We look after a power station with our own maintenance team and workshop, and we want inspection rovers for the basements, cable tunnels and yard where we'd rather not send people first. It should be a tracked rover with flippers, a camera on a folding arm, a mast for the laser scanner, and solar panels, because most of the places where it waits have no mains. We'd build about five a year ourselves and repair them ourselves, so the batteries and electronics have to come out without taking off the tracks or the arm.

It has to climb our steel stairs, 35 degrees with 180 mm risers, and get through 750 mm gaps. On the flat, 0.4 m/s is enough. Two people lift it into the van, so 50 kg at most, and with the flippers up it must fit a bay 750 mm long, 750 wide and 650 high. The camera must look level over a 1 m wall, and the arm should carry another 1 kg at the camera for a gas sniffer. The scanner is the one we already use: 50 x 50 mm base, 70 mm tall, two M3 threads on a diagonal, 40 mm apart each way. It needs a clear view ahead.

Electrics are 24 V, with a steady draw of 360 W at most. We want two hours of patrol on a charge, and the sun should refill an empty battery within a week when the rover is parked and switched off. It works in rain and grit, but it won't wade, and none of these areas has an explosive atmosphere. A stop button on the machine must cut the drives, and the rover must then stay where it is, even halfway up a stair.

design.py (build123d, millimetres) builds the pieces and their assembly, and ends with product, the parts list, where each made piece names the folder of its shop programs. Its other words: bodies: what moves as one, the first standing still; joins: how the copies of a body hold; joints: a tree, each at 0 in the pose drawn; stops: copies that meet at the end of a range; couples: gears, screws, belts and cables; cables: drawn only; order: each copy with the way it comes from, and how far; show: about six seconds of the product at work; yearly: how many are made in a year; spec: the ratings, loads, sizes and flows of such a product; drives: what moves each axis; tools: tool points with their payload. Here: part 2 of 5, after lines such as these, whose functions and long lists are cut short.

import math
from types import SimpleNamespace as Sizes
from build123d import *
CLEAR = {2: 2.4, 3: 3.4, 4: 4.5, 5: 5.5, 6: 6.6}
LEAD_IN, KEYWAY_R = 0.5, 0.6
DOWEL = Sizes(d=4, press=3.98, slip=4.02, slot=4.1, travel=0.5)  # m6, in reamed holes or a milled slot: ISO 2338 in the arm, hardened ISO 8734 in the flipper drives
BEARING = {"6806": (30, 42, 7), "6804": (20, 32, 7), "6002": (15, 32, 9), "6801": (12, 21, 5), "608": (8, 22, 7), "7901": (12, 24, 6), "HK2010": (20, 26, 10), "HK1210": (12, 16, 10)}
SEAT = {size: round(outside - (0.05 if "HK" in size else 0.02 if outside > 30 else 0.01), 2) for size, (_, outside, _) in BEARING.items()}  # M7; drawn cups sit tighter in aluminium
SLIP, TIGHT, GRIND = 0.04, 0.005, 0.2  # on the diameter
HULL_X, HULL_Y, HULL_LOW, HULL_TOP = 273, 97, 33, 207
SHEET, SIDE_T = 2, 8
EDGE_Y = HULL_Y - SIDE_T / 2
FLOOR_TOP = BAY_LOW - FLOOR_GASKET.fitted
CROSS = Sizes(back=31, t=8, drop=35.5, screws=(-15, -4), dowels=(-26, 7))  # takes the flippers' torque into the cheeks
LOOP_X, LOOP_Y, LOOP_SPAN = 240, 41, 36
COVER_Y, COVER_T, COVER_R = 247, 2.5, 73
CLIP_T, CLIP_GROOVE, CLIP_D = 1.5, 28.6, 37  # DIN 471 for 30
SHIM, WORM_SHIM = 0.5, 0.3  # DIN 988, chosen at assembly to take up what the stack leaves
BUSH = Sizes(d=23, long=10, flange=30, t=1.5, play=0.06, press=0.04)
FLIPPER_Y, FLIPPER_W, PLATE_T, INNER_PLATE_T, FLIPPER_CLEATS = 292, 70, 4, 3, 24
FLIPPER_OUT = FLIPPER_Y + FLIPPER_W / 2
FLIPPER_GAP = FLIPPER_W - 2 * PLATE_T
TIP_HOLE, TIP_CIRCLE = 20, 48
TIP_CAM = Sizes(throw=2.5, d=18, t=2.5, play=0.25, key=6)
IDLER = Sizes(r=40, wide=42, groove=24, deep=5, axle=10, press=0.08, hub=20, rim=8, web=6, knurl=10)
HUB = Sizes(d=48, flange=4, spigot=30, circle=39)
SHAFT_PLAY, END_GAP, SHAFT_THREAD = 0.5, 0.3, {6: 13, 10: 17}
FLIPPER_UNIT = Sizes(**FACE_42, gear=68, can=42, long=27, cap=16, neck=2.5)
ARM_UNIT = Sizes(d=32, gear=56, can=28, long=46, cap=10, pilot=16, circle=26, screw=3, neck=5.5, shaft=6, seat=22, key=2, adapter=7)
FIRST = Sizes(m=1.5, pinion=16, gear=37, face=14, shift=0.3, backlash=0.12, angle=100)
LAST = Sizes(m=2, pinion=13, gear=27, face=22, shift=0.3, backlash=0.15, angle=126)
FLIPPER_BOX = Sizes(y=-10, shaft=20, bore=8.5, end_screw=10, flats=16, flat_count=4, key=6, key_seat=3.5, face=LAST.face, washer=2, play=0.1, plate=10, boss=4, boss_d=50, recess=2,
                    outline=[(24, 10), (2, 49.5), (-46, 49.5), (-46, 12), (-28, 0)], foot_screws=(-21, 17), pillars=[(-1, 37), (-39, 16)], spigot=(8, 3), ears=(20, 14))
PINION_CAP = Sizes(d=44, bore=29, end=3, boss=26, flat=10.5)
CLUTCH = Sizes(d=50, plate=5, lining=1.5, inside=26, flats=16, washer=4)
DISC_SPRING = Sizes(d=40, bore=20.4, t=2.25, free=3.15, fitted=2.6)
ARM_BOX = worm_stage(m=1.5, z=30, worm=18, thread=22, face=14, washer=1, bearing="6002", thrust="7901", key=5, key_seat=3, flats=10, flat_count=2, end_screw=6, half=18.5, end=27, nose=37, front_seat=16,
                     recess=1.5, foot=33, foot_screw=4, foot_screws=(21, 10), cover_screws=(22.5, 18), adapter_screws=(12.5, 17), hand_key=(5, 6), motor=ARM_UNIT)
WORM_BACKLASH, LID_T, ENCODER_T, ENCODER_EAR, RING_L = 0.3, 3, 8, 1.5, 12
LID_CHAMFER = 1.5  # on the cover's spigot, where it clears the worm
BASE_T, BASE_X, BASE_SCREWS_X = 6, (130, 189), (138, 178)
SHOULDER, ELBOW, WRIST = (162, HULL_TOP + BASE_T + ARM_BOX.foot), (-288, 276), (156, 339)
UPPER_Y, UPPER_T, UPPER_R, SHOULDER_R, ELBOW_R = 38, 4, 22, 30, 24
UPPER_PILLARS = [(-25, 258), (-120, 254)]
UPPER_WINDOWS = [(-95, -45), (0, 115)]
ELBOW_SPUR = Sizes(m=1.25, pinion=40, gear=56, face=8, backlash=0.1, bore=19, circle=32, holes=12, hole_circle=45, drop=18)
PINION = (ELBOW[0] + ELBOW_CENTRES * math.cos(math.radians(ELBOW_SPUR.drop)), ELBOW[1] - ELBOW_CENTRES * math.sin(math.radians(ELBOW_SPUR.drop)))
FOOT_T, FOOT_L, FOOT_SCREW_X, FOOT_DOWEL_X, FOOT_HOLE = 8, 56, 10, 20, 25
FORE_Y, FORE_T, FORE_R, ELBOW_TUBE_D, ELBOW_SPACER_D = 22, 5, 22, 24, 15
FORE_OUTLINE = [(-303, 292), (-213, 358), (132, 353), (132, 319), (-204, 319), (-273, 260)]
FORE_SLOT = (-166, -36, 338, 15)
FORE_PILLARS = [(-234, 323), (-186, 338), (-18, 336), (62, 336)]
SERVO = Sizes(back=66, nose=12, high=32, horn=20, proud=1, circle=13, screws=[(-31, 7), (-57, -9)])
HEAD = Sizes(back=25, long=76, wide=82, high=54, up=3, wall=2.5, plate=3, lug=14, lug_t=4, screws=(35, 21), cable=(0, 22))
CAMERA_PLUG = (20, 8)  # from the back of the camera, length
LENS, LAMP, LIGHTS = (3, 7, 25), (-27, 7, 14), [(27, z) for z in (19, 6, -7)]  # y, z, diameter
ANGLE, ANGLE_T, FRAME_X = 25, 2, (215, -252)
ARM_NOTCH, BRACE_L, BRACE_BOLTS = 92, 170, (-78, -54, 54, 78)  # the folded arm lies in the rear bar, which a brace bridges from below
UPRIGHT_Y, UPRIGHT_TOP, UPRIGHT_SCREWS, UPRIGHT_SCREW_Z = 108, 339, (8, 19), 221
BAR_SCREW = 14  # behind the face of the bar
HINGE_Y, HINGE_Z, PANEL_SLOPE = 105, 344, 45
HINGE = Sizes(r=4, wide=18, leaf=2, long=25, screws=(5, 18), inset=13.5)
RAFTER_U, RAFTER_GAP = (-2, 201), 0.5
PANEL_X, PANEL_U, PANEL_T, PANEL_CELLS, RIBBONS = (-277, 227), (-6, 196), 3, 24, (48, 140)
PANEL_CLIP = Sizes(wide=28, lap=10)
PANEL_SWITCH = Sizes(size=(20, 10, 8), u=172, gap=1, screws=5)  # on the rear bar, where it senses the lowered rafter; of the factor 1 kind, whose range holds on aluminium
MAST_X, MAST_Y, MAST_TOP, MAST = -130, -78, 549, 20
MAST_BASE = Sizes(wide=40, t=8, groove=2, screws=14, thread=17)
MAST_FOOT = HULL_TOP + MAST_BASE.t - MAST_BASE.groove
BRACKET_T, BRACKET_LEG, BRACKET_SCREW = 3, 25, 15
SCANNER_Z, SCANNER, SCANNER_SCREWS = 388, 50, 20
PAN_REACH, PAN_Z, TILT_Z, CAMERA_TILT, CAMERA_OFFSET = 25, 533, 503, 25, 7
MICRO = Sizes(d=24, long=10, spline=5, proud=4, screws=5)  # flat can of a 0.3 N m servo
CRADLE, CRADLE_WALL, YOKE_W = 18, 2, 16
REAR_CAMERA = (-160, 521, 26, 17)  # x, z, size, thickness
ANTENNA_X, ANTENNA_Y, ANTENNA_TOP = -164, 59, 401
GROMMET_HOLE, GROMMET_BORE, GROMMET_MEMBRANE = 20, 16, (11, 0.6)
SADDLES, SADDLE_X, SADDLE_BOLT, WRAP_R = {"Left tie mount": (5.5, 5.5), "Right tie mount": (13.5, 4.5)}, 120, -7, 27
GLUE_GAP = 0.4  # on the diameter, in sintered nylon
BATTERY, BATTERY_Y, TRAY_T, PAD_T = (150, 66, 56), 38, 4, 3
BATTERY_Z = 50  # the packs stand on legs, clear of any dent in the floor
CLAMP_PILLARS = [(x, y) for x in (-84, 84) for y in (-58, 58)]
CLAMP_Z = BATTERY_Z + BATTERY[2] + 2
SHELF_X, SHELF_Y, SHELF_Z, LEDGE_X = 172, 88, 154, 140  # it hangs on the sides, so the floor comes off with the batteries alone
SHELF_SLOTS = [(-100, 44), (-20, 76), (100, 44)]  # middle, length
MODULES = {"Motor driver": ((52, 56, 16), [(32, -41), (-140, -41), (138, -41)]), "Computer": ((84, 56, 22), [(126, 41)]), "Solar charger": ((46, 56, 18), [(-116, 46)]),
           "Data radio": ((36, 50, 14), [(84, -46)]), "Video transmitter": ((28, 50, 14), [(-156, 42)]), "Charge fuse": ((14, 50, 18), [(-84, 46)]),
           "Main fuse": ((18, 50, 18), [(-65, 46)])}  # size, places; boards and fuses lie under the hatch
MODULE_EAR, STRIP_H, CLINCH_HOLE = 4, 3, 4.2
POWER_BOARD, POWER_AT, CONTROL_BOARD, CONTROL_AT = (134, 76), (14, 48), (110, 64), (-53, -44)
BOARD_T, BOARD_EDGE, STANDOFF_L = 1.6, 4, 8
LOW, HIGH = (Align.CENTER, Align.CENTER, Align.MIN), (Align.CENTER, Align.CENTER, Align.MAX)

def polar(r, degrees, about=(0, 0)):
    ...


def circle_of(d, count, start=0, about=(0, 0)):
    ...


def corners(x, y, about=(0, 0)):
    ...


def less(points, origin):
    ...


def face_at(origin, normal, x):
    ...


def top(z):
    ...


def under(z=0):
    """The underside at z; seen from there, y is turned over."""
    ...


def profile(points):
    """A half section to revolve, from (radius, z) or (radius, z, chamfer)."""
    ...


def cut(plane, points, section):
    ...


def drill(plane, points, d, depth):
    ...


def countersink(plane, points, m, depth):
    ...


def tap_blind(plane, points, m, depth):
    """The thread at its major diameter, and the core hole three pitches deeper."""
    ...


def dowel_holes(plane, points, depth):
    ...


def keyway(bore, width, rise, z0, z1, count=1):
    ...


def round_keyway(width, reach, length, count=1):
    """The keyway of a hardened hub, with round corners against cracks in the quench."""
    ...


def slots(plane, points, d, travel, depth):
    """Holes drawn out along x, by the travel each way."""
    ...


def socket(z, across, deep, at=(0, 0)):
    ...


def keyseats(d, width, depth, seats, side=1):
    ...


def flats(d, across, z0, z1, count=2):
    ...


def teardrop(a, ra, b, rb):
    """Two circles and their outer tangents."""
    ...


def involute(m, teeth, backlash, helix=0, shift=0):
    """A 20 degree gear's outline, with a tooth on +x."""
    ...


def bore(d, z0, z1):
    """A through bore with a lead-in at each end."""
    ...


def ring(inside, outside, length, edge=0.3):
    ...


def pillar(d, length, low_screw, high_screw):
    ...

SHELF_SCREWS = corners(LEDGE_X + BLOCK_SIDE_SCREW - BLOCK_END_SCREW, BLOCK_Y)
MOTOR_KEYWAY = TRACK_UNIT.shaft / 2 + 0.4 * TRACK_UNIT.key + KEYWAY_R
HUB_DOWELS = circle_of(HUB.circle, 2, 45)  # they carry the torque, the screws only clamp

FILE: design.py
def make_tip_cam():
    """The spigot, below z = 0, turns in the tip hole; the disc keeps it from falling out."""
    c, high = TIP_CAM, TIP_CAM.t - END_GAP
    with BuildPart() as p:
        Cylinder((TIP_HOLE - c.play) / 2, INNER_PLATE_T, align=HIGH)
        with Locations((0, c.throw)):
            Cylinder(c.d / 2, high, align=LOW)
        socket(high, c.key + 0.1, high + INNER_PLATE_T, (0, c.throw))
    return p.part


def idler_blank():
    i = IDLER
    half = [(i.r - i.deep, i.groove / 2), (i.r, i.groove / 2), (i.r, i.wide / 2, 1), ((i.axle - i.press) / 2, i.wide / 2, LEAD_IN)]
    return [(r, -z, *c) for r, z, *c in reversed(half)] + half


def make_idler():
    i = IDLER
    with BuildPart() as p:
        revolve(profile(idler_blank()), Axis.Z)
        with BuildSketch(top(i.web / 2), under(-i.web / 2)):
            Circle(i.r - i.rim)
            Circle(i.hub / 2, mode=Mode.SUBTRACT)
        extrude(amount=i.wide, mode=Mode.SUBTRACT)
    return p.part


def make_idler_axle():
    """Both ends of its seat are knurled, to hold in the acetal idler."""
    journal, _, wide = BEARING["608"]
    seat, end = IDLER.axle / 2, FLIPPER_GAP / 2 - TIP_CAM.t
    half = [(seat, end - wide, 0.3), ((journal + TIGHT) / 2, end - wide), ((journal + TIGHT) / 2, end, LEAD_IN), (0, end)]
    with BuildPart() as p:
        revolve(profile([(r, -z, *c) for r, z, *c in reversed(half)] + half), Axis.Z)
    return p.part


def hub_blank(g):
    return [(g.flats / 2, -PLATE_T), (HUB.spigot / 2 - 0.02, -PLATE_T, LEAD_IN), (HUB.spigot / 2 - 0.02, 0), (HUB.d / 2, 0), (HUB.d / 2, HUB.flange, LEAD_IN), (g.flats / 2, HUB.flange)]


def hub_hole(g):
    """Length and width."""
    return (g.flats if g.flat_count == 4 else g.shaft) + SLIP, g.flats + SLIP


def hub(g):
    """Driven by the flats of its shaft: two at the shoulder, a square at the flippers."""
    with BuildPart() as p:
        revolve(profile(hub_blank(g)), Axis.Z)
        Box(*hub_hole(g), 4 * HUB.flange, mode=Mode.SUBTRACT)
        drill(top(HUB.flange), circle_of(HUB.circle, 4), CLEAR[4], HUB.flange)
        if g is FLIPPER_BOX:
            drill(top(HUB.flange), HUB_DOWELS, DOWEL.slip, HUB.flange)
    return p.part


def make_flipper_hub():
    return hub(FLIPPER_BOX)


def make_shoulder_hub():
    return hub(ARM_BOX)


def wheel_shaft(g, low, high, low_flats, high_flats):
    """The shaft of a gear, which sits on two keys at z = 0."""
    with BuildPart() as p:
        revolve(profile([(0, low), (g.shaft / 2, low, LEAD_IN), (g.shaft / 2, high, LEAD_IN), (0, high)]), Axis.Z)
        for end, length in ((low, low_flats), (high, -high_flats)):
            if length:
                flats(g.shaft, g.flats, end, end + length, g.flat_count)
        for side in (1, -1):
            keyseats(g.shaft, g.key, g.key_seat, [(0, g.face + g.key)], side)
        for end in (top(high), under(low)):
            tap_blind(end, [(0, 0)], g.end_screw, SHAFT_THREAD[g.end_screw])
        if g is FLIPPER_BOX:
            drill(top(high), [(0, 0)], g.bore, high - low)
    return p.part


HUB_SEAT = PLATE_T + HUB.flange - END_GAP


def make_flipper_shaft():
    end = FLIPPER_OUT - PLATE_T + HUB_SEAT
    return wheel_shaft(FLIPPER_BOX, FLIPPER_BOX.y - end, FLIPPER_BOX.y + end, HUB_SEAT, HUB_SEAT)


# ---------------------------------------------------------------- flipper gearboxes; their teeth and needles are greased, the clutch runs dry

LAYSHAFT = polar(LAST.m * (LAST.pinion + LAST.gear) / 2, LAST.angle)
INPUT = polar(FIRST.m * (FIRST.pinion + FIRST.gear) / 2, FIRST.angle, LAYSHAFT)
BOX_FOOT = CROSS.t / 2 - CROSS.drop
BOX_IN = LAST.face / 2 + FLIPPER_BOX.washer + FLIPPER_BOX.play
BOX_OUT = BOX_IN + FLIPPER_BOX.plate
BOX_FOOT_SCREWS = [(x, s * (BOX_IN + BOX_OUT) / 2 - FLIPPER_BOX.y) for x in FLIPPER_BOX.foot_screws for s in (1, -1)]  # seen from below
CAP_Z = BOX_OUT + FLIPPER_BOX.boss - FLIPPER_BOX.recess
CLUTCH_Z = BOX_OUT + FLIPPER_BOX.boss + 1
FIRST_Z = CLUTCH_Z + CLUTCH.plate + CLUTCH.lining
SPRING_Z = FIRST_Z + FIRST.face + CLUTCH.lining + CLUTCH.plate
LAYSHAFT_END = SPRING_Z + 2 * DISC_SPRING.fitted - END_GAP
LAYSHAFT_TEETH, INPUT_TEETH = LAST.face / 2 + 1, (FIRST_Z - 0.5, FIRST_Z + FIRST.face + 0.5)
CAP_DEPTH = INPUT_TEETH[1] + 0.5 - CAP_Z
INPUT_ENDS = (BOX_IN + FLIPPER_UNIT.neck, CAP_Z + CAP_DEPTH + BEARING["HK1210"][2])
FLIPPER_KEYWAY = FLIPPER_BOX.shaft / 2 + FLIPPER_BOX.key - FLIPPER_BOX.key_seat + KEYWAY_R


def gearbox_plate(motor):
    """z = 0 is its inner face; the cover lies below that, the wall with the motor's boss above."""
    g, (spigot, deep) = FLIPPER_BOX, FLIPPER_BOX.spigot
    z0, z1 = (0, g.plate) if motor else (-g.plate, 0)
    with BuildSketch(top(z0)) as sketch:
        Polygon((g.outline[0][0], BOX_FOOT), *g.outline, (g.outline[-1][0], BOX_FOOT), align=None)
        if motor:
            with Locations(INPUT):
                Circle(g.boss_d / 2)
            Polygon(g.outline[1], polar(g.boss_d / 2, 15, INPUT), polar(g.boss_d / 2, 190, INPUT), g.outline[3], align=None)
        fillet(sketch.vertices().filter_by(lambda v: BOX_FOOT + 1 < v.Y < INPUT[1] - g.boss_d / 4), 8)
    extrude(sketch.sketch, amount=g.plate)
    drill(top(z1), [(0, 0), LAYSHAFT], SEAT["HK2010"], g.plate)
    drill(top(z1), g.pillars, 4 if motor else CLEAR[4], g.plate)
    drill(top(deep if motor else 0), g.pillars, spigot, deep)
    tap_blind(face_at((0, BOX_FOOT, (z0 + z1) / 2), (0, -1, 0), (1, 0, 0)), [(x, 0) for x in g.foot_screws], 5, 10)


def make_flipper_gearbox():
    """One bore centres the gearhead and holds the pinion's bearing; the recess round it centres the cap."""
    g, m, high = FLIPPER_BOX, FLIPPER_UNIT, FLIPPER_BOX.plate + FLIPPER_BOX.boss
    with BuildPart() as p:
        gearbox_plate(True)
        with Locations(INPUT):
            Cylinder(g.boss_d / 2, high, align=LOW)
        drill(top(high), [INPUT], PINION_CAP.d, g.recess)
        drill(top(high), [INPUT], SEAT["HK2010"], high)
        drill(top(high), circle_of(m.circle, 4, FIRST.angle, INPUT), CLEAR[m.screw], high)
    return p.part


def make_flipper_gearbox_cover():
    g = FLIPPER_BOX
    with BuildPart() as p:
        gearbox_plate(False)
        drill(under(-g.plate), encoder_ears(g), 3, g.plate)
    return p.part


def make_gearbox_pillar():
    spigot, end = FLIPPER_BOX.spigot[0] / 2 - 0.015, BOX_IN + FLIPPER_BOX.spigot[1] - END_GAP
    half = [(5, BOX_IN), (spigot, BOX_IN), (spigot, end, 0.3), (CLEAR[4] / 2, end)]
    with BuildPart() as p:
        revolve(profile([(r, -z, *c) for r, z, *c in reversed(half)] + half), Axis.Z)
    return p.part


def make_flipper_gear():
    with BuildPart() as p:
        extrude(involute(LAST.m, LAST.gear, LAST.backlash, shift=-LAST.shift), amount=LAST.face)
        bore(FLIPPER_BOX.shaft + SLIP, 0, LAST.face)
        round_keyway(FLIPPER_BOX.key, FLIPPER_KEYWAY, LAST.face, 2)
    return p.part


def make_layshaft():
    d = FLIPPER_BOX.shaft
    with BuildPart() as p:
        revolve(profile([(0, -BOX_OUT), (d / 2, -BOX_OUT, LEAD_IN), (d / 2, LAYSHAFT_END, LEAD_IN), (0, LAYSHAFT_END)]), Axis.Z)
        extrude(involute(LAST.m, LAST.pinion, LAST.backlash, shift=LAST.shift), amount=LAYSHAFT_TEETH, both=True)
        flats(d, CLUTCH.flats, CLUTCH_Z, LAYSHAFT_END)
        tap_blind(top(LAYSHAFT_END), [(0, 0)], 10, SHAFT_THREAD[10])
        drill(top(LAYSHAFT_END), [(0, 0)], FLIPPER_BOX.bore, LAYSHAFT_END + BOX_OUT)
    return p.part


def make_clutch_gear():
    """It runs on a bush, and drives through the linings on its faces."""
    with BuildPart() as p:
        extrude(involute(FIRST.m, FIRST.gear, FIRST.backlash, shift=-FIRST.shift), amount=FIRST.face)
        bore(BUSH.d, 0, FIRST.face)
    return p.part


CLUTCH_HOLE = (FLIPPER_BOX.shaft + 0.1, CLUTCH.flats + 0.1)


def make_clutch_plate():
    with BuildPart() as p:
        add(ring(CLUTCH.flats - 2, CLUTCH.d, CLUTCH.plate))
        Box(*CLUTCH_HOLE, CLUTCH.plate, align=LOW, mode=Mode.SUBTRACT)
    return p.part


def flipper_pinion_blank(r, stock=0):
    m, (z0, z1), (low, high) = FLIPPER_UNIT, INPUT_TEETH, INPUT_ENDS
    inside, large, small, floor = (m.shaft - stock) / 2, (BEARING["HK2010"][0] + stock) / 2, (BEARING["HK1210"][0] + stock) / 2, low + m.seat + 3
    return [(0, high), (small, high, LEAD_IN), (small, z1), (r, z1), (r, z0), (large, z0), (large, low, LEAD_IN), (inside, low, 0.3), (inside, floor), (0, floor + 0.3 * m.shaft)]


def make_flipper_pinion():
    """It runs in two needle bearings of its own; the gearhead only turns it."""
    m, (z0, z1) = FLIPPER_UNIT, INPUT_TEETH
    with BuildPart() as p:
        revolve(profile(flipper_pinion_blank(BEARING["HK2010"][0] / 2 + 0.3)), Axis.Z)
        with BuildSketch(top(z0)):
            add(involute(FIRST.m, FIRST.pinion, FIRST.backlash, shift=FIRST.shift))
            Circle(BEARING["HK2010"][0] / 2 - 1, mode=Mode.SUBTRACT)
        extrude(amount=z1 - z0)
        round_keyway(m.key, MOTOR_KEYWAY, INPUT_ENDS[0] + m.seat)
    return p.part


def pinion_cap_blank():
    c, seat, end = PINION_CAP, SEAT["HK1210"] / 2, CAP_DEPTH + BEARING["HK1210"][2]
    return [(c.bore / 2, 0), (c.d / 2 - 0.02, 0, LEAD_IN), (c.d / 2 - 0.02, CAP_DEPTH + c.end), (c.boss / 2, CAP_DEPTH + c.end), (c.boss / 2, end, LEAD_IN),
            (seat, end, LEAD_IN), (seat, CAP_DEPTH), (c.bore / 2, CAP_DEPTH)]


def make_pinion_cap():
    """It holds the pinion's outer bearing, and is open on -x, toward the clutch."""
    c = PINION_CAP
    with BuildPart() as p:
        revolve(profile(pinion_cap_blank()), Axis.Z)
        split(bisect_by=Plane.YZ.offset(-c.flat), keep=Keep.TOP)
        drill(top(CAP_DEPTH + c.end), circle_of(FLIPPER_UNIT.circle, 4, -90)[:3], CLEAR[4], CAP_DEPTH + c.end)
    return p.part


# ---------------------------------------------------------------- worm gearboxes of the arm, packed with polyglycol grease

BOX_DOWELS = [(s * ARM_BOX.foot_screws[0], 0) for s in (1, -1)]


def make_arm_gearbox():
    g = ARM_BOX
    seat, wide, thrust, thrust_wide = SEAT[g.bearing], BEARING[g.bearing][2], SEAT[g.thrust], BEARING[g.thrust][2]
    roof, step, foot = g.a + BEARING[g.thrust][1] / 2 + 3, 14 - g.nose, face_at((0, -g.foot, 0), (0, -1, 0), (1, 0, 0))
    with BuildPart() as p:
        with BuildSketch() as sketch:
            Polygon((-g.end, -g.foot), (g.end, -g.foot), (g.end, roof), (step, roof), (step, g.a + g.ear), (-g.nose, g.a + g.ear), (-g.nose, g.a - g.ear), (-g.end, g.a - g.ear), align=None)
            fillet(sketch.vertices().filter_by(lambda v: abs(v.X - step) + abs(v.Y - roof) < 0.1 or abs(v.X + g.end) + abs(v.Y - g.a + g.ear) < 0.1), 5.5)
        extrude(amount=g.half, both=True)
        cut(Plane.XY, [(0, 0)], [(0, g.half), (g.room + LEAD_IN, g.half), (g.room, g.half - LEAD_IN), (g.room, -g.inner), (seat / 2, -g.inner), (seat / 2, -g.inner - wide),
                                 (seat / 2 - 2, -g.inner - wide), (seat / 2 - 2, -g.half), (0, -g.half)])
        rear, stop = face_at((-g.nose, g.a, 0), (-1, 0, 0), (0, 0, 1)), g.nose + g.front_seat + thrust_wide
        cut(rear, [(0, 0)], [(0, 0), (thrust / 2 + LEAD_IN, 0), (thrust / 2, -LEAD_IN), (thrust / 2, -stop), (thrust / 2 - 2.5, -stop), (thrust / 2 - 2.5, -g.nose - g.end), (0, -g.nose - g.end)])
        tap_blind(rear, corners(*g.adapter_screws), g.motor.screw, 2 * g.motor.screw + 1)
        tap_blind(top(g.half), corners(*g.cover_screws), 3, 6)
        tap_blind(under(-g.half), encoder_ears(g), 3, 6)
        tap_blind(foot, corners(*g.foot_screws), g.foot_screw, 2 * g.foot_screw)
        dowel_holes(foot, BOX_DOWELS, 8)
    return p.part


def make_arm_gearbox_cover():
    """z = 0 lies on the housing, and the spigot stands up from it."""
    g = ARM_BOX
    seat, wide, reach = SEAT[g.bearing], BEARING[g.bearing][2], g.half - g.inner
    with BuildPart() as p:
        with BuildSketch():
            RectangleRounded(2 * g.end, 2 * g.end, 4)
        extrude(amount=-LID_T)
        revolve(profile([(0, 0), (g.room - 0.02, 0), (g.room - 0.02, reach, LID_CHAMFER), (0, reach)]), Axis.Z)
        cut(top(reach), [(0, 0)], [(0, 0), (seat / 2 + LEAD_IN, 0), (seat / 2, -LEAD_IN), (seat / 2, -wide), (seat / 2 - 2, -wide), (seat / 2 - 2, -reach - LID_T), (0, -reach - LID_T)])
        countersink(under(-LID_T), corners(*g.cover_screws), 3, LID_T)
    return p.part


def make_arm_motor_adapter():
    """z = 0 lies on the gearmotor; the recess centres on the rear worm bearing and holds it in."""
    g, m = ARM_BOX, ARM_UNIT
    with BuildPart() as p:
        with BuildSketch():
            RectangleRounded(2 * g.half, 2 * g.ear, 3)
        extrude(amount=m.adapter)
        drill(top(m.adapter), [(0, 0)], BEARING[g.thrust][1], g.recess + WORM_SHIM)
        drill(top(m.adapter), [(0, 0)], m.pilot, m.adapter)
        drill(top(m.adapter), corners(*g.adapter_screws) + circle_of(m.circle, 4, 45), CLEAR[m.screw], m.adapter)
        drill(top(m.adapter), circle_of(m.circle, 4, 45), 2 * m.screw, m.adapter - 3)
    return p.part


def worm_blank(g, stock=0):
    m, journal, wide = g.motor, BEARING[g.thrust][0] + 0.01 + stock, BEARING[g.thrust][2]
    neck, tip, rear, front = g.worm / 2 - 1.25 * g.m - 0.1, g.worm / 2 + g.m, 0.5 - g.rear_seat, g.front_seat + wide
    key, floor = g.hand_key[0] / 2 + 0.05, front - g.hand_key[1] - 1.5
    return [(0, floor - 0.6 * key), (key, floor), (key, front), (journal / 2, front, LEAD_IN), (journal / 2, g.front_seat), (neck, g.front_seat),
            (neck, g.thread / 2), (tip, g.thread / 2 - g.m), (tip, g.m - g.thread / 2), (neck, -g.thread / 2),
            (neck, wide - g.rear_seat), (journal / 2, wide - g.rear_seat), (journal / 2, rear, LEAD_IN), (m.shaft / 2, rear, 0.3), (m.shaft / 2, rear + m.seat + 4), (0, rear + m.seat + 4 + 0.3 * m.shaft)]


def make_arm_worm():
    """One start, right-handed, with a groove on +x at z = 0. A hexagon key in its front end winds the arm when the power is off."""
    g = ARM_BOX
    root, out = g.worm / 2 - 1.25 * g.m, g.worm / 2 + g.m + 0.3
    half = lambda r: g.lead / 4 + (r - g.worm / 2) * math.tan(math.radians(20))
    section = Face(Wire.make_polygon([(root, 0, -half(root)), (out, 0, -half(out)), (out, 0, half(out)), (root, 0, half(root))]))
    turn = Solid.sweep(section, Wire([Edge.make_helix(g.lead, g.lead, g.worm / 2)]), is_frenet=True)
    with BuildPart() as p:
        revolve(profile(worm_blank(g)), Axis.Z)
        for k in range(-3, 3):
            with Locations((0, 0, k * g.lead)):
                add(turn, mode=Mode.SUBTRACT)
        keyway(g.motor.shaft, g.motor.key, 0.4 * g.motor.key + 0.2, -g.rear_seat, 0.5 - g.rear_seat + g.motor.seat)
        socket(g.front_seat + BEARING[g.thrust][2], g.hand_key[0] + 0.15, g.hand_key[1])
    return p.part


def make_arm_worm_wheel():
    """A stock wheel, whose throat and tooth gaps curve round the worm, so that they touch along lines; it has a tooth on +x."""
    g = ARM_BOX
    throat, half_step = g.mt * g.z / 2 + g.m, 180 / g.z
    hob = Axis((g.a + 2.6 * g.m, 0, 0), (0, 1, 0))  # larger than the worm, so that the ends of the teeth run free
    with BuildSketch() as gap:
        Polygon((0, 0), polar(throat + 1, -half_step * 0.8), polar(throat + 1, half_step * 0.8), align=None)
        add(involute(g.m, g.z, WORM_BACKLASH, g.lead_angle), rotation=half_step, mode=Mode.SUBTRACT)
    cutter = Solid.revolve(gap.face(), 140, hob).rotate(hob, -70).rotate(Axis.X, -g.lead_angle)
    with BuildPart() as p:
        with BuildSketch(Plane.XZ):
            Rectangle(g.rim, g.face, align=(Align.MIN, Align.CENTER))
            with Locations((hob.position.X, 0)):
                Circle(hob.position.X - throat + 0.1, mode=Mode.SUBTRACT)
        revolve(axis=Axis.Z)
        with PolarLocations(0, g.z, half_step):
            add(cutter, mode=Mode.SUBTRACT)
        bore(g.shaft + SLIP, -g.face / 2, g.face / 2)
        keyway(g.shaft, g.key, g.key - g.key_seat + 0.3, -g.face / 2, g.face / 2, 2)
    return p.part


# ---------------------------------------------------------------- arm

ARM_STACK = ARM_BOX.inner + BEARING[ARM_BOX.bearing][2]  # the outer faces of the wheel's bearings
ARM_SPACER_L = UPPER_Y - ARM_STACK - RING_L
PINION_SEAT = FORE_Y + FORE_T + ELBOW_SPUR.face - ARM_STACK - ARM_SPACER_L
FOOT_Z = PINION[1] - ARM_BOX.foot - FOOT_T / 2
FOOT_SCREWS, FOOT_DOWELS = ([(PINION[0] + s * x, FOOT_Z) for s in (1, -1)] for x in (FOOT_SCREW_X, FOOT_DOWEL_X))  # the dowels set the elbow gears' centres
SERVO_SCREWS = [(WRIST[0] + x, WRIST[1] + z) for x, z in SERVO.screws]


def make_arm_base():
    """One dowel places the gearbox; the other, in a slot, only sets its heading."""
    (x0, x1), middle = BASE_X, sum(BASE_X) / 2
    with BuildPart() as p:
        with BuildSketch():
            with Locations((middle - SHOULDER[0], 0)):
                RectangleRounded(x1 - x0, 2 * HULL_Y + 4, 4)
        extrude(amount=BASE_T)
        drill(top(BASE_T), [(x - SHOULDER[0], s * EDGE_Y) for x in BASE_SCREWS_X for s in (1, -1)], CLEAR[4], BASE_T)
        countersink(under(), corners(*ARM_BOX.foot_screws), 4, BASE_T)
        drill(top(BASE_T), BOX_DOWELS[:1], DOWEL.slip, BASE_T)
        slots(top(BASE_T), BOX_DOWELS[1:], DOWEL.slot, DOWEL.travel, BASE_T)
    return p.part


def make_shoulder_shaft():
    end = UPPER_Y + HUB_SEAT
    return wheel_shaft(ARM_BOX, -end, end, HUB_SEAT, HUB_SEAT)


def make_pinion_shaft():
    return wheel_shaft(ARM_BOX, END_GAP - ARM_STACK - RING_L, ARM_STACK + ARM_SPACER_L + PINION_SEAT - END_GAP, 0, PINION_SEAT)


def make_shaft_spacer():
    return ring(ARM_BOX.shaft + 0.1, 19, ARM_SPACER_L)


def make_shoulder_spacer():
    return ring(ARM_BOX.shaft + 0.1, 19, UPPER_Y - ARM_STACK)


def make_upper_arm_plate():
    elbow, pinion = less([ELBOW, PINION], SHOULDER)
    slope = elbow[1] / elbow[0]
    with BuildPart() as p:
        with BuildSketch():
            Circle(SHOULDER_R)
            add(teardrop((0, 0), UPPER_R, elbow, ELBOW_R))
            with Locations((pinion[0], FOOT_Z - SHOULDER[1] - FOOT_T / 2 - 3)):
                Trapezoid(FOOT_L + 54, 44, 55, rotation=180, align=(Align.CENTER, Align.MAX))
            for x0, x1 in UPPER_WINDOWS:
                a, b = x0 - SHOULDER[0], x1 - SHOULDER[0]
                add(teardrop((a + 10, slope * (a + 10)), 10, (b - 10, slope * (b - 10)), 10), mode=Mode.SUBTRACT)
        extrude(amount=UPPER_T)
        drill(top(UPPER_T), [(0, 0)], HUB.spigot, UPPER_T)
        drill(top(UPPER_T), circle_of(HUB.circle, 4), 4, UPPER_T)
        drill(top(UPPER_T), [elbow], BEARING["6801"][0], UPPER_T)
        drill(top(UPPER_T), [pinion], 22, UPPER_T)
        drill(top(UPPER_T), less(UPPER_PILLARS + FOOT_SCREWS, SHOULDER), CLEAR[4], UPPER_T)
        drill(top(UPPER_T), less(FOOT_DOWELS, SHOULDER), DOWEL.slip, UPPER_T)
    return p.part


def make_upper_arm_pillar():
    return pillar(10, 2 * UPPER_Y, 4, 4)


def make_gearbox_foot():
    with BuildPart() as p:
        Box(FOOT_L, 2 * UPPER_Y, FOOT_T, align=LOW)
        countersink(under(), corners(*ARM_BOX.foot_screws), 4, FOOT_T)
        drill(top(FOOT_T), [(0, 0)], FOOT_HOLE, FOOT_T)
        drill(top(FOOT_T), BOX_DOWELS, DOWEL.slip, FOOT_T)
        for s in (1, -1):
            side = face_at((0, s * UPPER_Y, FOOT_T / 2), (0, s, 0), (1, 0, 0))
            tap_blind(side, [(FOOT_SCREW_X, 0), (-FOOT_SCREW_X, 0)], 4, 10)
            dowel_holes(side, [(FOOT_DOWEL_X, 0), (-FOOT_DOWEL_X, 0)], 10)
    return p.part


PINION_HOLE = (ARM_BOX.shaft + 0.1, ARM_BOX.flats + 0.1, 1.5)  # length, width and corner radius: broached before it is hardened


def make_elbow_pinion():
    e, wide = ELBOW_SPUR, PINION_SEAT
    with BuildPart() as p:
        extrude(involute(e.m, e.pinion, e.backlash), amount=wide)
        with BuildSketch():
            RectangleRounded(*PINION_HOLE)
        extrude(amount=wide, mode=Mode.SUBTRACT)
        drill(top(wide), circle_of(31, 6), 8, wide)
    return p.part


def make_elbow_gear():
    e = ELBOW_SPUR
    with BuildPart() as p:
        extrude(involute(e.m, e.gear, e.backlash), amount=e.face)
        bore(e.bore, 0, e.face)
        countersink(top(e.face), circle_of(e.circle, 4), 4, e.face)
        drill(top(e.face), circle_of(e.hole_circle, 4, 45), e.holes, e.face)
    return p.part


def make_elbow_axle():
    return pillar(BEARING["6801"][0], 2 * (UPPER_Y + UPPER_T - END_GAP), 6, 6)


def make_elbow_tube():
    inside, nose, end = BEARING["6801"][0] / 2 + 0.1, ELBOW_SPACER_D / 2, FORE_Y
    half = [(ELBOW_TUBE_D / 2, end - 1, LEAD_IN), (nose, end - 1), (nose, end), (inside, end, 0.3)]
    with BuildPart() as p:
        revolve(profile([(r, -z, *c) for r, z, *c in reversed(half)] + half), Axis.Z)
    return p.part


def make_elbow_spacer():
    return ring(BEARING["6801"][0] + 0.2, ELBOW_SPACER_D, UPPER_Y - FORE_Y - FORE_T)


def make_forearm_plate():
    x0, x1, z, high = FORE_SLOT
    with BuildPart() as p:
        with BuildSketch() as sketch:
            Polygon(*reversed(less(FORE_OUTLINE, ELBOW)), align=None)
            fillet(sketch.vertices().filter_by(lambda v: v.X > FORE_R), 5)
            Circle(FORE_R + 0.5)
            with Locations(((x0 + x1) / 2 - ELBOW[0], z - ELBOW[1])):
                SlotOverall(x1 - x0, high, mode=Mode.SUBTRACT)
        extrude(amount=FORE_T)
        drill(top(FORE_T), [(0, 0)], SEAT["6801"], FORE_T)
        drill(top(FORE_T), circle_of(ELBOW_SPUR.circle, 4), 4, FORE_T)
        drill(top(FORE_T), less(FORE_PILLARS, ELBOW), CLEAR[4], FORE_T)
        drill(top(FORE_T), less(SERVO_SCREWS, ELBOW), CLEAR[3], FORE_T)
    return p.part


def make_forearm_pillar():
    return pillar(10, 2 * FORE_Y, 4, 4)


HEAD_SCREWS = corners(*HEAD.screws, (0, HEAD.up))
CAMERA_SCREWS = [(LENS[0] + s * 11, LENS[1] - 4) for s in (1, -1)]
LUG_Y = FORE_Y + SERVO.proud


def make_head_back():
    """x runs forward from the wrist's axis."""
    h = HEAD
    with BuildPart() as p:
        with BuildSketch(Plane.YZ.offset(h.back)), Locations((0, h.up)):
            RectangleRounded(h.wide, h.high, 2)
        extrude(amount=h.plate)
        with BuildSketch(Plane.XZ.offset(LUG_Y), Plane.XZ.offset(-LUG_Y - h.lug_t)):
            Circle(h.lug)
            Rectangle(h.back, 2 * h.lug, align=(Align.MIN, Align.CENTER))
            with Locations(*circle_of(SERVO.circle, 3)):
                Circle(CLEAR[3] / 2, mode=Mode.SUBTRACT)
        extrude(amount=h.lug_t)
        front = Plane.YZ.offset(h.back + h.plate)
        drill(front, HEAD_SCREWS + CAMERA_SCREWS, CLEAR[3], h.plate)
        drill(front, [h.cable], 9, h.plate)
    return p.part


def make_head_shell():
    h = HEAD
    mouth, deep = Plane.YZ.offset(h.back + h.plate), h.long - h.plate
    with BuildPart() as p:
        with BuildSketch(mouth), Locations((0, h.up)):
            RectangleRounded(h.wide, h.high, 2)
        extrude(amount=deep)
        fillet(p.faces().sort_by(Axis.X)[-1].edges(), 1.5)
        with BuildSketch(mouth):
            with Locations((0, h.up)):
                Rectangle(h.wide - 2 * h.wall, h.high - 2 * h.wall)
            with Locations(*HEAD_SCREWS):
                Rectangle(8, 8, mode=Mode.SUBTRACT)
        extrude(amount=deep - h.wall, mode=Mode.SUBTRACT)
        drill(mouth.offset(12), HEAD_SCREWS, 2.3, 12)
        for y, z, d in [LENS, LAMP] + [(y, z, 5) for y, z in LIGHTS]:
            drill(mouth.offset(deep), [(y, z)], d + GLUE_GAP, h.wall)
    return p.part


# ---------------------------------------------------------------- panel frames

def angle_section(wide, high, wall, x0, x1):
    """A stock angle along x, with its corner on the axis and its legs toward +y and +z."""
    with BuildSketch(Plane.YZ.offset(x0)) as sketch:
        Polygon((0, 0), (wide, 0), (wide, wall), (wall, wall), (wall, high), (0, high), align=None)
    extrude(sketch.sketch, amount=x1 - x0)


def mitre(origin, normal):
    split(bisect_by=Plane(origin, z_dir=normal), keep=Keep.BOTTOM)


BAR_END = HINGE_Y + HINGE_Z - HULL_TOP + HINGE.r * math.sqrt(2)  # the rafters rest on the mitres
UPRIGHT_FOOT = HULL_TOP + ANGLE_T
SWITCH_AT = polar(HINGE.r - PANEL_SWITCH.gap - PANEL_SWITCH.size[1] / 2, 90 - PANEL_SLOPE, polar(PANEL_SWITCH.u, -PANEL_SLOPE, (HINGE_Y, HINGE_Z)))  # y, z
SWITCH_SCREWS = circle_of(2 * PANEL_SWITCH.screws, 2, -PANEL_SLOPE, SWITCH_AT)


def cross_bar(notch):
    with BuildPart() as p:
        angle_section(ANGLE, ANGLE, ANGLE_T, -BAR_END, BAR_END)
        for s in (1, -1):
            mitre((s * BAR_END, 0, 0), (s, 0, 1))
        drill(top(ANGLE_T), [(s * EDGE_Y, BAR_SCREW) for s in (1, -1)], CLEAR[4], ANGLE_T)
        drill(Plane.XZ, [(s * (UPRIGHT_Y + y), UPRIGHT_SCREW_Z - HULL_TOP) for s in (1, -1) for y in UPRIGHT_SCREWS], CLEAR[4], ANGLE_T)
        if notch:
            drill(top(ANGLE_T), [(y, BAR_SCREW) for y in BRACE_BOLTS], CLEAR[4], ANGLE_T)
            countersink(Plane.XZ, [(s * y, z - HULL_TOP) for y, z in SWITCH_SCREWS for s in (1, -1)], 3, ANGLE_T)
            with Locations((0, 0, ANGLE_T + 1)):
                Box(notch, ANGLE, ANGLE, align=LOW, mode=Mode.SUBTRACT)
    return p.part


def make_front_bar():
    return cross_bar(0)


def make_rear_bar():
    return cross_bar(ARM_NOTCH)


def make_bar_brace():
    with BuildPart() as p:
        angle_section(ANGLE, ANGLE, ANGLE_T, -BRACE_L / 2, BRACE_L / 2)
        drill(top(ANGLE_T), [(y, BAR_SCREW) for y in BRACE_BOLTS], CLEAR[4], ANGLE_T)
    return p.part


def upright(hand):
    """Its foot is at x = 0 and its top toward hand * x; the y leg lies on the cross bar, the z leg carries the hinge."""
    high = UPRIGHT_TOP - UPRIGHT_FOOT
    with BuildPart() as p:
        angle_section(ANGLE, ANGLE, ANGLE_T, *sorted((0, hand * high)))
        mitre((hand * high, 0, 0), (hand, 1, 0))
        drill(top(ANGLE_T), [(hand * (UPRIGHT_SCREW_Z - UPRIGHT_FOOT), y) for y in UPRIGHT_SCREWS], CLEAR[4], ANGLE_T)
        drill(Plane.XZ, [(hand * (HINGE_Z - HINGE.screws[1] - UPRIGHT_FOOT), HINGE.inset - ANGLE_T + s * HINGE.screws[0]) for s in (1, -1)], CLEAR[3], ANGLE_T)
    return p.part


def make_upright_a():
    return upright(1)


def make_upright_b():
    return upright(-1)


def rafter(hand):
    """x = 0 lies over the hinge; the panel is bonded to z = 0."""
    with BuildPart() as p:
        angle_section(ANGLE, ANGLE, ANGLE_T, *sorted(hand * u for u in RAFTER_U))
        countersink(under(), [(hand * HINGE.screws[1], s * HINGE.screws[0] - HINGE.inset - ANGLE_T - RAFTER_GAP) for s in (1, -1)], 3, ANGLE_T)
    return p.part


def make_rafter_a():
    return rafter(1)


def make_rafter_b():
    return rafter(-1)


def make_panel_clip():
    """It stands on the end of a rafter and laps the panel's lower edge."""
    with BuildPart() as p:
        angle_section(PANEL_CLIP.lap + ANGLE_T, PANEL_T + ANGLE_T, ANGLE_T, -PANEL_CLIP.wide / 2, PANEL_CLIP.wide / 2)
    return p.part


# ---------------------------------------------------------------- mast

SLOT = [(10, -3.1), (8.2, -3.1), (8.2, -5.5), (6.6, -5.5), (4, -2.9), (4, 2.9), (6.6, 5.5), (8.2, 5.5), (8.2, 3.1), (10, 3.1)]  # 20 x 20 profile, slot 6
MAST_SECTION = [polar(math.hypot(x, y), math.degrees(math.atan2(y, x)) + 90 * k) for k in range(4) for x, y in SLOT + [(10, 9), (9, 10)]]
MAST_BORE, SLOT_LIP = 4.2, 1.8


def make_mast():
    with BuildPart() as p:
        with BuildSketch():
            Polygon(*MAST_SECTION, align=None)
            Circle(MAST_BORE / 2, mode=Mode.SUBTRACT)
        extrude(amount=MAST_TOP - MAST_FOOT)
        drill(under(), [(0, 0)], 5, MAST_BASE.thread)
    return p.part


def mast_bracket(reach, width, holes, hole):
    """The z leg lies on the mast, the y leg stands out from it."""
    with BuildPart() as p:
        angle_section(reach, BRACKET_LEG, BRACKET_T, -width / 2, width / 2)
        drill(Plane.XZ, [(0, BRACKET_SCREW)], CLEAR[4], BRACKET_T)
        drill(top(BRACKET_T), holes, CLEAR[hole], BRACKET_T)
    return p.part


SCANNER_REACH = BRACKET_T + SCANNER / 2
SCANNER_HOLES = [(s * SCANNER_SCREWS, SCANNER_REACH + s * SCANNER_SCREWS) for s in (1, -1)]

PAN_HOLES = [(s * MICRO.screws, PAN_REACH) for s in (1, -1)]
YOKE_Y = CRADLE / 2 + 1 + MICRO.long - CAMERA_OFFSET
YOKE_TOP = PAN_Z - MICRO.long - 1 - TILT_Z


def make_mast_base():
    """It bridges the hull; the groove keeps the mast from turning."""
    b = MAST_BASE
    with BuildPart() as p:
        with BuildSketch():
            RectangleRounded(b.wide, 2 * HULL_Y, 3)
        extrude(amount=b.t)
        with Locations((0, MAST_Y, b.t)):
            Box(b.wide, MAST + 0.2, b.groove, align=HIGH, mode=Mode.SUBTRACT)
        drill(top(b.t), corners(b.screws, EDGE_Y), CLEAR[4], b.t)
        countersink(under(), [(0, -MAST_Y)], 5, b.t)
    return p.part


def make_scanner_shelf():
    return mast_bracket(55, SCANNER, SCANNER_HOLES, 3)


def make_pan_bracket():
    return mast_bracket(35, MAST, PAN_HOLES, 2)


def make_camera_strap():
    reach = MAST_X - REAR_CAMERA[0]
    with BuildPart() as p:
        with BuildSketch(), Locations((reach / 2, 0)):
            SlotCenterToCenter(reach, 16)
        extrude(amount=COVER_T)
        drill(top(COVER_T), [(0, 0), (reach, 0)], CLEAR[4], COVER_T)
    return p.part


def make_camera_yoke():
    """The origin is where the pan and tilt axes cross."""
    r, wall = YOKE_W / 2, MICRO.proud - 1
    with BuildPart() as p:
        with BuildSketch(top(YOKE_TOP)):
            Circle(r - 2)
            Rectangle(2 * r - 4, YOKE_Y + wall, align=(Align.CENTER, Align.MAX))
            Circle((MICRO.spline + GLUE_GAP) / 2, mode=Mode.SUBTRACT)
        extrude(amount=-wall)
        with BuildSketch(Plane.XZ.offset(YOKE_Y)):
            Circle(r)
            Rectangle(2 * r, YOKE_TOP, align=(Align.CENTER, Align.MIN))
        extrude(amount=wall)
        drill(Plane.XZ.offset(YOKE_Y + wall), [(s * MICRO.screws, 0) for s in (1, -1)], CLEAR[2], wall)
    return p.part


def make_camera_cradle():
    pocket = CRADLE - 2 * CRADLE_WALL - 2
    with BuildPart() as p:
        Box(CRADLE, CRADLE, CRADLE)
        fillet(p.edges().filter_by(Axis.Y), 3)
        with Locations((CRADLE_WALL / 2, 0.5, 0)):
            Box(CRADLE - CRADLE_WALL, pocket, pocket, mode=Mode.SUBTRACT)
        drill(Plane.XZ.offset(CRADLE / 2), [(0, 0)], MICRO.spline + GLUE_GAP, CRADLE / 2)
        drill(Plane.YZ, [(0.5, 0)], 4, CRADLE)
    return p.part


# ---------------------------------------------------------------- inside the hull

def board_holes(size, about=(0, 0)):
    return corners(size[0] / 2 - BOARD_EDGE, size[1] / 2 - BOARD_EDGE, about)


def module_holes(size, about=(0, 0)):
    return [(about[0], about[1] + s * (size[1] / 2 + MODULE_EAR)) for s in (1, -1)]


TRAY = (2 * CLAMP_PILLARS[-1][0] + 16, 2 * BATTERY_Y + BATTERY[1] + 14)


def make_tray_leg():
    return ring(CLEAR[4], 12, BATTERY_Z - SHEET - FLOOR_TOP)


def make_battery_plate():
    with BuildPart() as p:
        with BuildSketch():
            RectangleRounded(*TRAY, 8)
            with Locations((0, BATTERY_Y), (0, -BATTERY_Y)):
                RectangleRounded(BATTERY[0] - 24, BATTERY[1] - 24, 8, mode=Mode.SUBTRACT)
        extrude(amount=SHEET)
        drill(top(SHEET), CLAMP_PILLARS, CLEAR[4], SHEET)
    return p.part


def make_battery_tray():
    with BuildPart() as p:
        with BuildSketch():
            RectangleRounded(*TRAY, 8)
            with Locations((0, BATTERY_Y), (0, -BATTERY_Y)):
                RectangleRounded(BATTERY[0] + 1, BATTERY[1] + 1, 3, mode=Mode.SUBTRACT)
        extrude(amount=TRAY_T)
        drill(top(TRAY_T), CLAMP_PILLARS, CLEAR[4], TRAY_T)
    return p.part


def make_battery_clamp():
    x, y = CLAMP_PILLARS[-1]
    with BuildPart() as p:
        with BuildSketch():
            RectangleRounded(2 * x + 16, 2 * y + 16, 8)
            RectangleRounded(2 * x - 16, 2 * y - 40, 8, mode=Mode.SUBTRACT)
        extrude(amount=SHEET)
        drill(top(SHEET), CLAMP_PILLARS, CLEAR[4], SHEET)
    return p.part


def make_battery_pad():
    with BuildPart() as p:
        Box(BATTERY[0] - 20, 20, PAD_T, align=LOW)
    return p.part


def make_clamp_pillar():
    return pillar(8, CLAMP_Z - BATTERY_Z - TRAY_T, 4, 4)


def make_shelf():
    with BuildPart() as p:
        with BuildSketch():
            RectangleRounded(2 * SHELF_X, 2 * SHELF_Y, 6)
            for x, length in SHELF_SLOTS:
                with Locations((x, 0)):
                    SlotOverall(length, 18, mode=Mode.SUBTRACT)
        extrude(amount=SHEET)
        drill(top(SHEET), SHELF_SCREWS, CLEAR[4], SHEET)
        drill(top(SHEET), [hole for size, places in MODULES.values() for at in places for hole in module_holes(size, at)], CLINCH_HOLE, SHEET)
        drill(top(SHEET), board_holes(POWER_BOARD, POWER_AT) + board_holes(CONTROL_BOARD, CONTROL_AT), CLINCH_HOLE, SHEET)
    return p.part


def bare_board(size):
    with BuildPart() as p:
        Box(*size, BOARD_T, align=LOW)
        drill(top(BOARD_T), board_holes(size), 3.2, BOARD_T)
    return p.part


def make_power_board():
    return bare_board(POWER_BOARD)


def make_control_board():
    return bare_board(CONTROL_BOARD)


# ---------------------------------------------------------------- bought parts

def make_screw(head, m, length):
    """ISO 7380 button, ISO 10642 countersunk and ISO 4762 cap screws, and ISO 7049 tapping screws."""
    shank = [(0, -length), (m / 2, -length, 0.12 * m)]
    d = {"button": (1.9 if m < 6 else 1.75) * m, "flat": 2.24 * m, "cap": 1.5 * m + 0.8, "tapping": 1.9 * m}[head]
    rim = {"button": [(m / 2, 0), (d / 2, 0), (d / 2, 0.08 * m), (0.45 * d, 0.22 * m), (0.34 * d, 0.43 * m), (0.21 * d, 0.55 * m), (0, 0.55 * m)],
           "flat": [(m / 2, -0.62 * m), (d / 2, 0), (0, 0)], "cap": [(m / 2, 0), (d / 2, 0), (d / 2, m, 0.08 * m), (0, m)],
           "tapping": [(m / 2, 0), (d / 2, 0), (d / 2, 0.45 * m), (0.33 * d, 0.83 * m), (0, 0.83 * m)]}[head]
    with BuildPart() as p:
        revolve(profile(shank + rim), Axis.Z)
        socket(rim[-1][1], 0.62 * m, 0.35 * m)
    return p.part


def make_hexagon_screw(m, length):
    """ISO 4017."""
    with BuildPart() as p:
        with BuildSketch():
            RegularPolygon(0.8 * m, 6, major_radius=False)
        extrude(amount=0.7 * m)
        revolve(profile([(0, -length), (m / 2, -length, 0.12 * m), (m / 2, 0), (0, 0)]), Axis.Z)
    return p.part


def make_nut(m, across, high):
    with BuildPart() as p:
        with BuildSketch():
            RegularPolygon(across / 2, 6, major_radius=False)
            Circle(m / 2, mode=Mode.SUBTRACT)
        extrude(amount=high)
    return p.part


def make_washer(inside, outside, t):
    with BuildPart() as p:
        revolve(profile([(inside / 2, 0), (outside / 2, 0), (outside / 2, t), (inside / 2, t)]), Axis.Z)
    return p.part


def make_bearing_ring(size, outer):
    d, outside, wide = BEARING[size]
    split_at = d + 0.32 * (outside - d)
    return make_washer(split_at + 0.5, outside, wide) if outer else make_washer(d, split_at, wide)


def make_needle_bearing(size):
    d, outside, wide = BEARING[size]
    return ring(d + SLIP, outside, wide)


def make_disc_spring():
    """As fitted, with its inner edge on z = 0."""
    s = DISC_SPRING
    with BuildPart() as p:
        revolve(profile([(s.bore / 2, 0), (s.d / 2, s.fitted - s.t), (s.d / 2, s.fitted), (s.bore / 2, s.t)]), Axis.Z)
    return p.part


def make_key(w, h, length, square=False):
    """It lies along z, with its underside on x = 0."""
    with BuildPart() as p:
        with BuildSketch(Plane.YZ):
            if square:
                Rectangle(w, length)
            else:
                SlotOverall(length, w, rotation=90)
        extrude(amount=h)
    return p.part


def make_dowel(length):
    with BuildPart() as p:
        revolve(profile([(0, 0), (DOWEL.d / 2, 0, 0.3), (DOWEL.d / 2, length, 0.3), (0, length)]), Axis.Z)
    return p.part


def make_clinch_nut():
    with BuildPart() as p:
        revolve(profile([(1.5, -0.9), (CLINCH_HOLE / 2, -0.9), (CLINCH_HOLE / 2, 0), (3.15, 0), (3.15, 1.5), (1.5, 1.5)]), Axis.Z)
    return p.part


def make_cable_tie(wide, high):
    with BuildPart() as p:
        with BuildSketch():
            RectangleRounded(wide + 2, high + 2, 1.2)
            Rectangle(wide, high, mode=Mode.SUBTRACT)
        extrude(amount=1.75, both=True)
    return p.part


def make_tie_mount(wide, high):
    """A screw-down saddle with its tie drawn up; the cables run along x."""
    rise = SHOULDER[1] - WRAP_R - HULL_TOP
    with BuildPart() as p:
        with Locations((SADDLE_BOLT / 2, 0, 0)):
            Box(15, 8, SHEET, align=LOW)
        Box(5, 6, rise - high / 2, align=LOW)
        with Locations(face_at((0, 0, rise), (1, 0, 0), (0, 1, 0))):
            add(make_cable_tie(wide, high))
        drill(top(SHEET), [(SADDLE_BOLT, 0)], CLEAR[3], SHEET)
    return p.part


def make_circlip():
    with BuildPart() as p:
        with BuildSketch():
            with Locations((0.8, 0)):
                Circle(CLIP_D / 2)
            Circle(CLIP_GROOVE / 2, mode=Mode.SUBTRACT)
            Rectangle(CLIP_D, 3, align=(Align.MAX, Align.CENTER), mode=Mode.SUBTRACT)
        extrude(amount=CLIP_T)
    return p.part


def make_bush():
    b, inside, outside = BUSH, (FLIPPER_BOX.shaft + BUSH.play) / 2, (BUSH.d + BUSH.press) / 2
    with BuildPart() as p:
        revolve(profile([(inside, -b.long), (outside, -b.long, LEAD_IN), (outside, 0), (b.flange / 2, 0), (b.flange / 2, b.t), (inside, b.t)]), Axis.Z)
    return p.part


def make_gearhead(m):
    with BuildPart() as p:
        revolve(profile([(0, -m.gear), (m.d / 2, -m.gear, 1), (m.d / 2, 0, 0.5), (m.pilot / 2 - 0.02, 0), (m.pilot / 2 - 0.02, 2), (m.shaft / 2 + 1.1, 2), (m.shaft / 2 + 1.1, -10), (0, -10)]), Axis.Z)
        drill(top(0), circle_of(m.circle, 4, 45), m.screw, 10)
    return p.part


def make_motor(m):
    """With its encoder cap and the plug that stands out on +y."""
    end = -m.gear - m.long
    with BuildPart() as p:
        revolve(profile([(0, -m.gear), (0, end - m.cap), (m.can / 2 - 2, end - m.cap, 1), (m.can / 2 - 2, end), (m.can / 2, end, 1), (m.can / 2, -m.gear)]), Axis.Z)
        with Locations((0, m.can / 2 - 2, end - m.cap / 2)):
            Box(12, 6, m.cap - 3)
    return p.part


def make_motor_shaft(m):
    end = m.neck + m.seat - END_GAP
    with BuildPart() as p:
        revolve(profile([(0, -10), (m.shaft / 2 + 1, -10), (m.shaft / 2 + 1, m.neck), (m.shaft / 2 - 0.005, m.neck), (m.shaft / 2 - 0.005, end, 0.3), (0, end)]), Axis.Z)
        with Locations((m.shaft / 2 - 0.6 * m.key, 0, m.neck + m.seat / 2)):
            add(make_key(m.key - 0.02, m.key, m.seat - 2, square=True))
    return p.part


def encoder_ears(g):
    return [(s * g.ears[0], g.ears[1]) for s in (1, -1)]


def make_encoder(g):
    """The reading head; its plug stands out on -y."""
    with BuildPart() as p:
        with BuildSketch():
            for ear in encoder_ears(g):
                add(teardrop((0, 0), g.shaft / 2 + 9, ear, 4))
        extrude(amount=ENCODER_EAR)
        Cylinder(g.shaft / 2 + 11, ENCODER_T, align=LOW)
        with Locations((0, -g.shaft / 2 - 11, 1)):
            Box(10, 6, ENCODER_T - 2, align=LOW)
        drill(top(ENCODER_T), [(0, 0)], g.shaft + 4, ENCODER_T)
        drill(top(ENCODER_EAR), encoder_ears(g), CLEAR[3], ENCODER_EAR)
    return p.part


def make_encoder_ring(g):
    return make_washer(g.shaft + 0.04, g.shaft + 3, RING_L)


def make_servo():
    s = SERVO
    with BuildPart() as p:
        with BuildSketch(), Locations(((s.nose - s.back) / 2, 0)):
            RectangleRounded(s.nose + s.back, s.high, 5)
        extrude(amount=FORE_Y, both=True)
        drill(top(FORE_Y), [(0, 0)], s.horn + 0.2, 2 * FORE_Y)
        drill(top(FORE_Y), s.screws, 3, 2 * FORE_Y)
    return p.part


def make_servo_horn():
    with BuildPart() as p:
        Cylinder(SERVO.horn / 2, 2 * LUG_Y)
        drill(top(LUG_Y), circle_of(SERVO.circle, 3), 3, 2 * LUG_Y)
    return p.part


def make_head_camera():
    """Its back is at z = 0."""
    reach = HEAD.long - HEAD.plate - 2
    with BuildPart() as p:
        with Locations((0, -4)):
            Box(32, 28, 42, align=LOW)
        with Locations((-1, 14, CAMERA_PLUG[0])):
            Box(16, 8, CAMERA_PLUG[1], align=LOW)
        revolve(profile([(0, 42), (LENS[2] / 2 - 0.2, 42), (LENS[2] / 2 - 0.2, reach), (LENS[2] / 2 - 3, reach), (LENS[2] / 2 - 4, reach - 2), (0, reach - 1)]), Axis.Z)
        drill(top(8), less(CAMERA_SCREWS, LENS), 3, 8)
    return p.part


def make_lamp(d, back):
    """Its flange bears on z = 0."""
    with BuildPart() as p:
        revolve(profile([(0, -back), (d / 2 + 0.8, -back), (d / 2 + 0.8, 0), (d / 2, 0), (d / 2, HEAD.wall, 1), (0, HEAD.wall)]), Axis.Z)
    return p.part


def make_micro_actuator():
    m = MICRO
    with BuildPart() as p:
        revolve(profile([(0, 0), (m.d / 2, 0), (m.d / 2, m.long, 1), (m.spline / 2 + 0.1, m.long), (m.spline / 2 + 0.1, m.long - 4), (0, m.long - 4)]), Axis.Z)
        drill(top(5), [(s * m.screws, 0) for s in (1, -1)], 2, 5)
    return p.part


def make_micro_spline():
    with BuildPart() as p:
        revolve(profile([(0, MICRO.long - 4), (MICRO.spline / 2, MICRO.long - 4), (MICRO.spline / 2, MICRO.long + MICRO.proud - 0.6, 0.3), (0, MICRO.long + MICRO.proud - 0.6)]), Axis.Z)
    return p.part


def make_mast_camera():
    side = CRADLE - 2 * CRADLE_WALL - 2 - GLUE_GAP
    with BuildPart() as p:
        Box(side, side, CRADLE - CRADLE_WALL, align=LOW)
        revolve(profile([(0, 16), (5.5, 16), (5.5, 22), (4, 22), (3, 21), (0, 21.5)]), Axis.Z)
    return p.part


def make_rear_camera():
    """It looks along +x and is clamped by a screw in its side at z = 0."""
    size, thick = REAR_CAMERA[2:]
    with BuildPart() as p:
        Box(size - 4, size, thick, align=LOW)
        fillet(p.edges().filter_by(Axis.X), 4)
        with Locations(Pos(size / 2 - 2, 0, thick / 2) * Rot(0, 90, 0)):
            Cylinder(8, 7, align=LOW)
        drill(top(8), [(0, 0)], 4, 8)
    return p.part


def make_scanner():
    """50 x 50 x 70, with its plug on -y."""
    with BuildPart() as p:
        with BuildSketch():
            RectangleRounded(SCANNER, SCANNER, 3)
        extrude(amount=41)
        chamfer(p.faces().sort_by(Axis.Z)[-1].edges(), 2)
        with Locations((0, -SCANNER / 2 - 12, 7)):
            Box(9, 24, 7)
        drill(top(8), [(s * SCANNER_SCREWS, s * SCANNER_SCREWS) for s in (1, -1)], 3, 8)
    return p.part


def make_scanner_window():
    with BuildPart() as p:
        revolve(profile([(0, 41), (20.5, 41), (19, 68), (0, 68)]), Axis.Z)
    return p.part


def make_scanner_cap():
    with BuildPart() as p:
        revolve(profile([(0, 68), (18.5, 68), (18.5, 70, 1), (0, 70)]), Axis.Z)
    return p.part


def make_slot_nut():
    """z = 0 bears on the lips of the slot, which runs along y."""
    with BuildPart() as p:
        with BuildSketch(Plane.XZ):
            Polygon((-2.9, -4), (2.9, -4), (5, -1.7), (5, 0), (2.9, 0), (2.9, 1.2), (-2.9, 1.2), (-2.9, 0), (-5, 0), (-5, -1.7), align=None)
        extrude(amount=5, both=True)
        drill(top(1.2), [(0, 0)], 4, 5.2)
    return p.part


def make_antenna():
    high = ANTENNA_TOP - HULL_TOP
    with BuildPart() as p:
        revolve(profile([(0, -10), (3, -10), (3, 0), (6, 0), (6, 22), (4, 30), (3, high, 1), (0, high)]), Axis.Z)
    return p.part


def make_grommet():
    # The membrane is pierced, and closes round the cables; its hole is drawn round and as wide as a bundle stretches it
    lip, (hole, skin) = GROMMET_HOLE / 2 + 1.5, GROMMET_MEMBRANE
    with BuildPart() as p:
        revolve(profile([(GROMMET_BORE / 2, -2), (lip, -2, 1), (lip, 0), (GROMMET_HOLE / 2, 0), (GROMMET_HOLE / 2, SHEET), (lip, SHEET), (lip, SHEET + 2, 1),
                         (hole / 2, SHEET + 2), (hole / 2, SHEET + 2 - skin), (GROMMET_BORE / 2, SHEET + 2 - skin)]), Axis.Z)
    return p.part


def make_deck_loop():
    with BuildPart() as p:
        with BuildSketch():
            SlotCenterToCenter(LOOP_SPAN, 10)
        extrude(amount=SHEET)
        with BuildSketch(Plane.XZ):
            with Locations((0, 1)):
                Circle(12)
                Circle(9, mode=Mode.SUBTRACT)
                Rectangle(24, 24, align=(Align.CENTER, Align.MAX), mode=Mode.SUBTRACT)
        extrude(amount=2, both=True)
        drill(top(SHEET), [(s * LOOP_SPAN / 2, 0) for s in (1, -1)], CLEAR[3], SHEET)
    return p.part
